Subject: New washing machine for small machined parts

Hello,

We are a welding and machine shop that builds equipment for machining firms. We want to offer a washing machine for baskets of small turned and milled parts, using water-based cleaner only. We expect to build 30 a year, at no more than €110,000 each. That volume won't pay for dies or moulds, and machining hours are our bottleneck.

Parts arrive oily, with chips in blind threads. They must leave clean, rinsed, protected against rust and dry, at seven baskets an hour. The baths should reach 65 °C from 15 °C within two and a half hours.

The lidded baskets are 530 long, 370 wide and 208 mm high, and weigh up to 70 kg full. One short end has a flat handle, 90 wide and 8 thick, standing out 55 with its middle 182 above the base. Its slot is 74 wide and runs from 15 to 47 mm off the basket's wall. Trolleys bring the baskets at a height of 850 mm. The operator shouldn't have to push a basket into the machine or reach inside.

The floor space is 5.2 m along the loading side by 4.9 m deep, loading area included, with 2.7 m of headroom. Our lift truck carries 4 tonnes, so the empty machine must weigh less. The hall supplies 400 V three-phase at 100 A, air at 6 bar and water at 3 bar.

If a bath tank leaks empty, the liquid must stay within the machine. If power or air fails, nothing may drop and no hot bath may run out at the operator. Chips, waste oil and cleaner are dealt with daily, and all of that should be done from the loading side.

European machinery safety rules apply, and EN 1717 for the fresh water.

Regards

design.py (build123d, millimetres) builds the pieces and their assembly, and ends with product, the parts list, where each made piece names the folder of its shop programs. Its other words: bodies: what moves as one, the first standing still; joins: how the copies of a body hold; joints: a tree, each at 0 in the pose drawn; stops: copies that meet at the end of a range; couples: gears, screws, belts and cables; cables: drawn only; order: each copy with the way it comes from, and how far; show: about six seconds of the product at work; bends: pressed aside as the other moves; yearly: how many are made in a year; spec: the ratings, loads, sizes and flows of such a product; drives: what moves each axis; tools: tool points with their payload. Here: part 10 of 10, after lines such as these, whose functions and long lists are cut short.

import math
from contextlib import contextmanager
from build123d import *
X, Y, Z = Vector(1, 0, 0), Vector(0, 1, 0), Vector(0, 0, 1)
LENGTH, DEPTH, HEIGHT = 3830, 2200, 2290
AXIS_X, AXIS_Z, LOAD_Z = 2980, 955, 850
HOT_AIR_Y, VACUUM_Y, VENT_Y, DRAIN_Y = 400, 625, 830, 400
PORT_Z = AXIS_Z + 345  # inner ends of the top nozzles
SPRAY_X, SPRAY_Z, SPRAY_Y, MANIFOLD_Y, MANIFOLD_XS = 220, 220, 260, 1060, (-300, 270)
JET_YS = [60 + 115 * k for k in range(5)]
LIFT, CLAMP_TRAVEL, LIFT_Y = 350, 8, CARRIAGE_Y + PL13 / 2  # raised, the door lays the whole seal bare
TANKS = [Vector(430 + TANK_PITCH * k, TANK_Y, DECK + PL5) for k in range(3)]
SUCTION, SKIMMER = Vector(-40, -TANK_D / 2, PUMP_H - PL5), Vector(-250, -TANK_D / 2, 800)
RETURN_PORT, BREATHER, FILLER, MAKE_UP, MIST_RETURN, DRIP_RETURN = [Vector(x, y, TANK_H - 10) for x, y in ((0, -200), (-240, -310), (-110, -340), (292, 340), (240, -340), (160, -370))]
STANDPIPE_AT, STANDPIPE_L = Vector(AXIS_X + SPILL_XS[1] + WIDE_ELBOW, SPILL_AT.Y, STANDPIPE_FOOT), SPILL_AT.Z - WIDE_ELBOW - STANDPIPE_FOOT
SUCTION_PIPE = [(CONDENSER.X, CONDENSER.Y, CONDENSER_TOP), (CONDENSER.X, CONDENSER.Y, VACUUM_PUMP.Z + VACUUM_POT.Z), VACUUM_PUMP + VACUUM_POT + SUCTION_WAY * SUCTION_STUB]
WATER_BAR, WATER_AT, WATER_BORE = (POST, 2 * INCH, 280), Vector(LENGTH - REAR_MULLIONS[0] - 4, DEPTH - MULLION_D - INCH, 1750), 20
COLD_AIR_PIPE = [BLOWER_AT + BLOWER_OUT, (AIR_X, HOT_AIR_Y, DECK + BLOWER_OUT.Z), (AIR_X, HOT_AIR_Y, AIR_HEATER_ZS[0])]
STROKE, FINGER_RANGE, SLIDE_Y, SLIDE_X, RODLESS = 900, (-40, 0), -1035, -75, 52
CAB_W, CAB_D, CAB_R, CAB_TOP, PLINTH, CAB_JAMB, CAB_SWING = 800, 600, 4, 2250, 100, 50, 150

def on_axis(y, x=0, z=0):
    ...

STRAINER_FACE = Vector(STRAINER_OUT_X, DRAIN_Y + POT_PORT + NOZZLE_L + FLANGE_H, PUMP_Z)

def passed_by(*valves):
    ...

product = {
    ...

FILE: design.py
    "spec": {"size": [LENGTH + CAB_W, None, None], "grams": 3500000, "volts": 400, "watts": 65000,
             "hot": {"Air heater-1": 130, **{f"Bath heater-{k + 1}": 95 for k in range(6)}},
             "flows": [{"of": "water", "bar": 3.5, "in": TANKS[0] + SUCTION - Y * 20, "out": on_axis(SPRAY_Y + JET_YS[-1], -SPRAY_X, SPRAY_Z),
                        **passed_by("wash supply valve"), "bore": 5},
                       {"of": "water", "bar": 3.5, "in": STRAINER_FACE - Y * 60, "out": TANKS[0] + RETURN_PORT + Z * 30, **passed_by("drain valve", "wash return valve"), "bore": 8},
                       {"of": "water", "bar": 1, "in": STANDPIPE_AT + Z * STANDPIPE_L, "out": TANKS[0] + RETURN_PORT + Z * 30, **passed_by("overflow valve", "wash return valve"), "bore": 8},
                       {"of": "air", "bar": 0.27, "in": COLD_AIR_PIPE[0] - Y * 30, "out": (AXIS_X, HOT_AIR_Y, PORT_Z + 20), **passed_by("hot air valve"), "bore": 15},
                       {"of": "air", "bar": 1, "in": (AXIS_X, VACUUM_Y, PORT_Z + 20), "out": SUCTION_PIPE[-1], **passed_by("vacuum valve"), "bore": 15}],  # a vacuum
             "mates": [["Air service unit-1", "G1/2 port"], ["Water manifold-1", "G3/4 port", WATER_AT, Z]],
             "work": [{"drive": "loader", "by": "fluid", "out": "loader", "travel": STROKE, "newtons": 80, "rated": 483},
                      {"drive": "door lift", "by": "fluid", "out": "door lift", "travel": LIFT, "newtons": 500, "rated": 1680}],
             "loads": [{"in": "Chamber shell-1", "bar": 1},  # it presses from outside
                       {"in": "Filter shell-1", "bar": 4}, {"on": "Basket-1", "newtons": 700, "way": -Z}]},
}
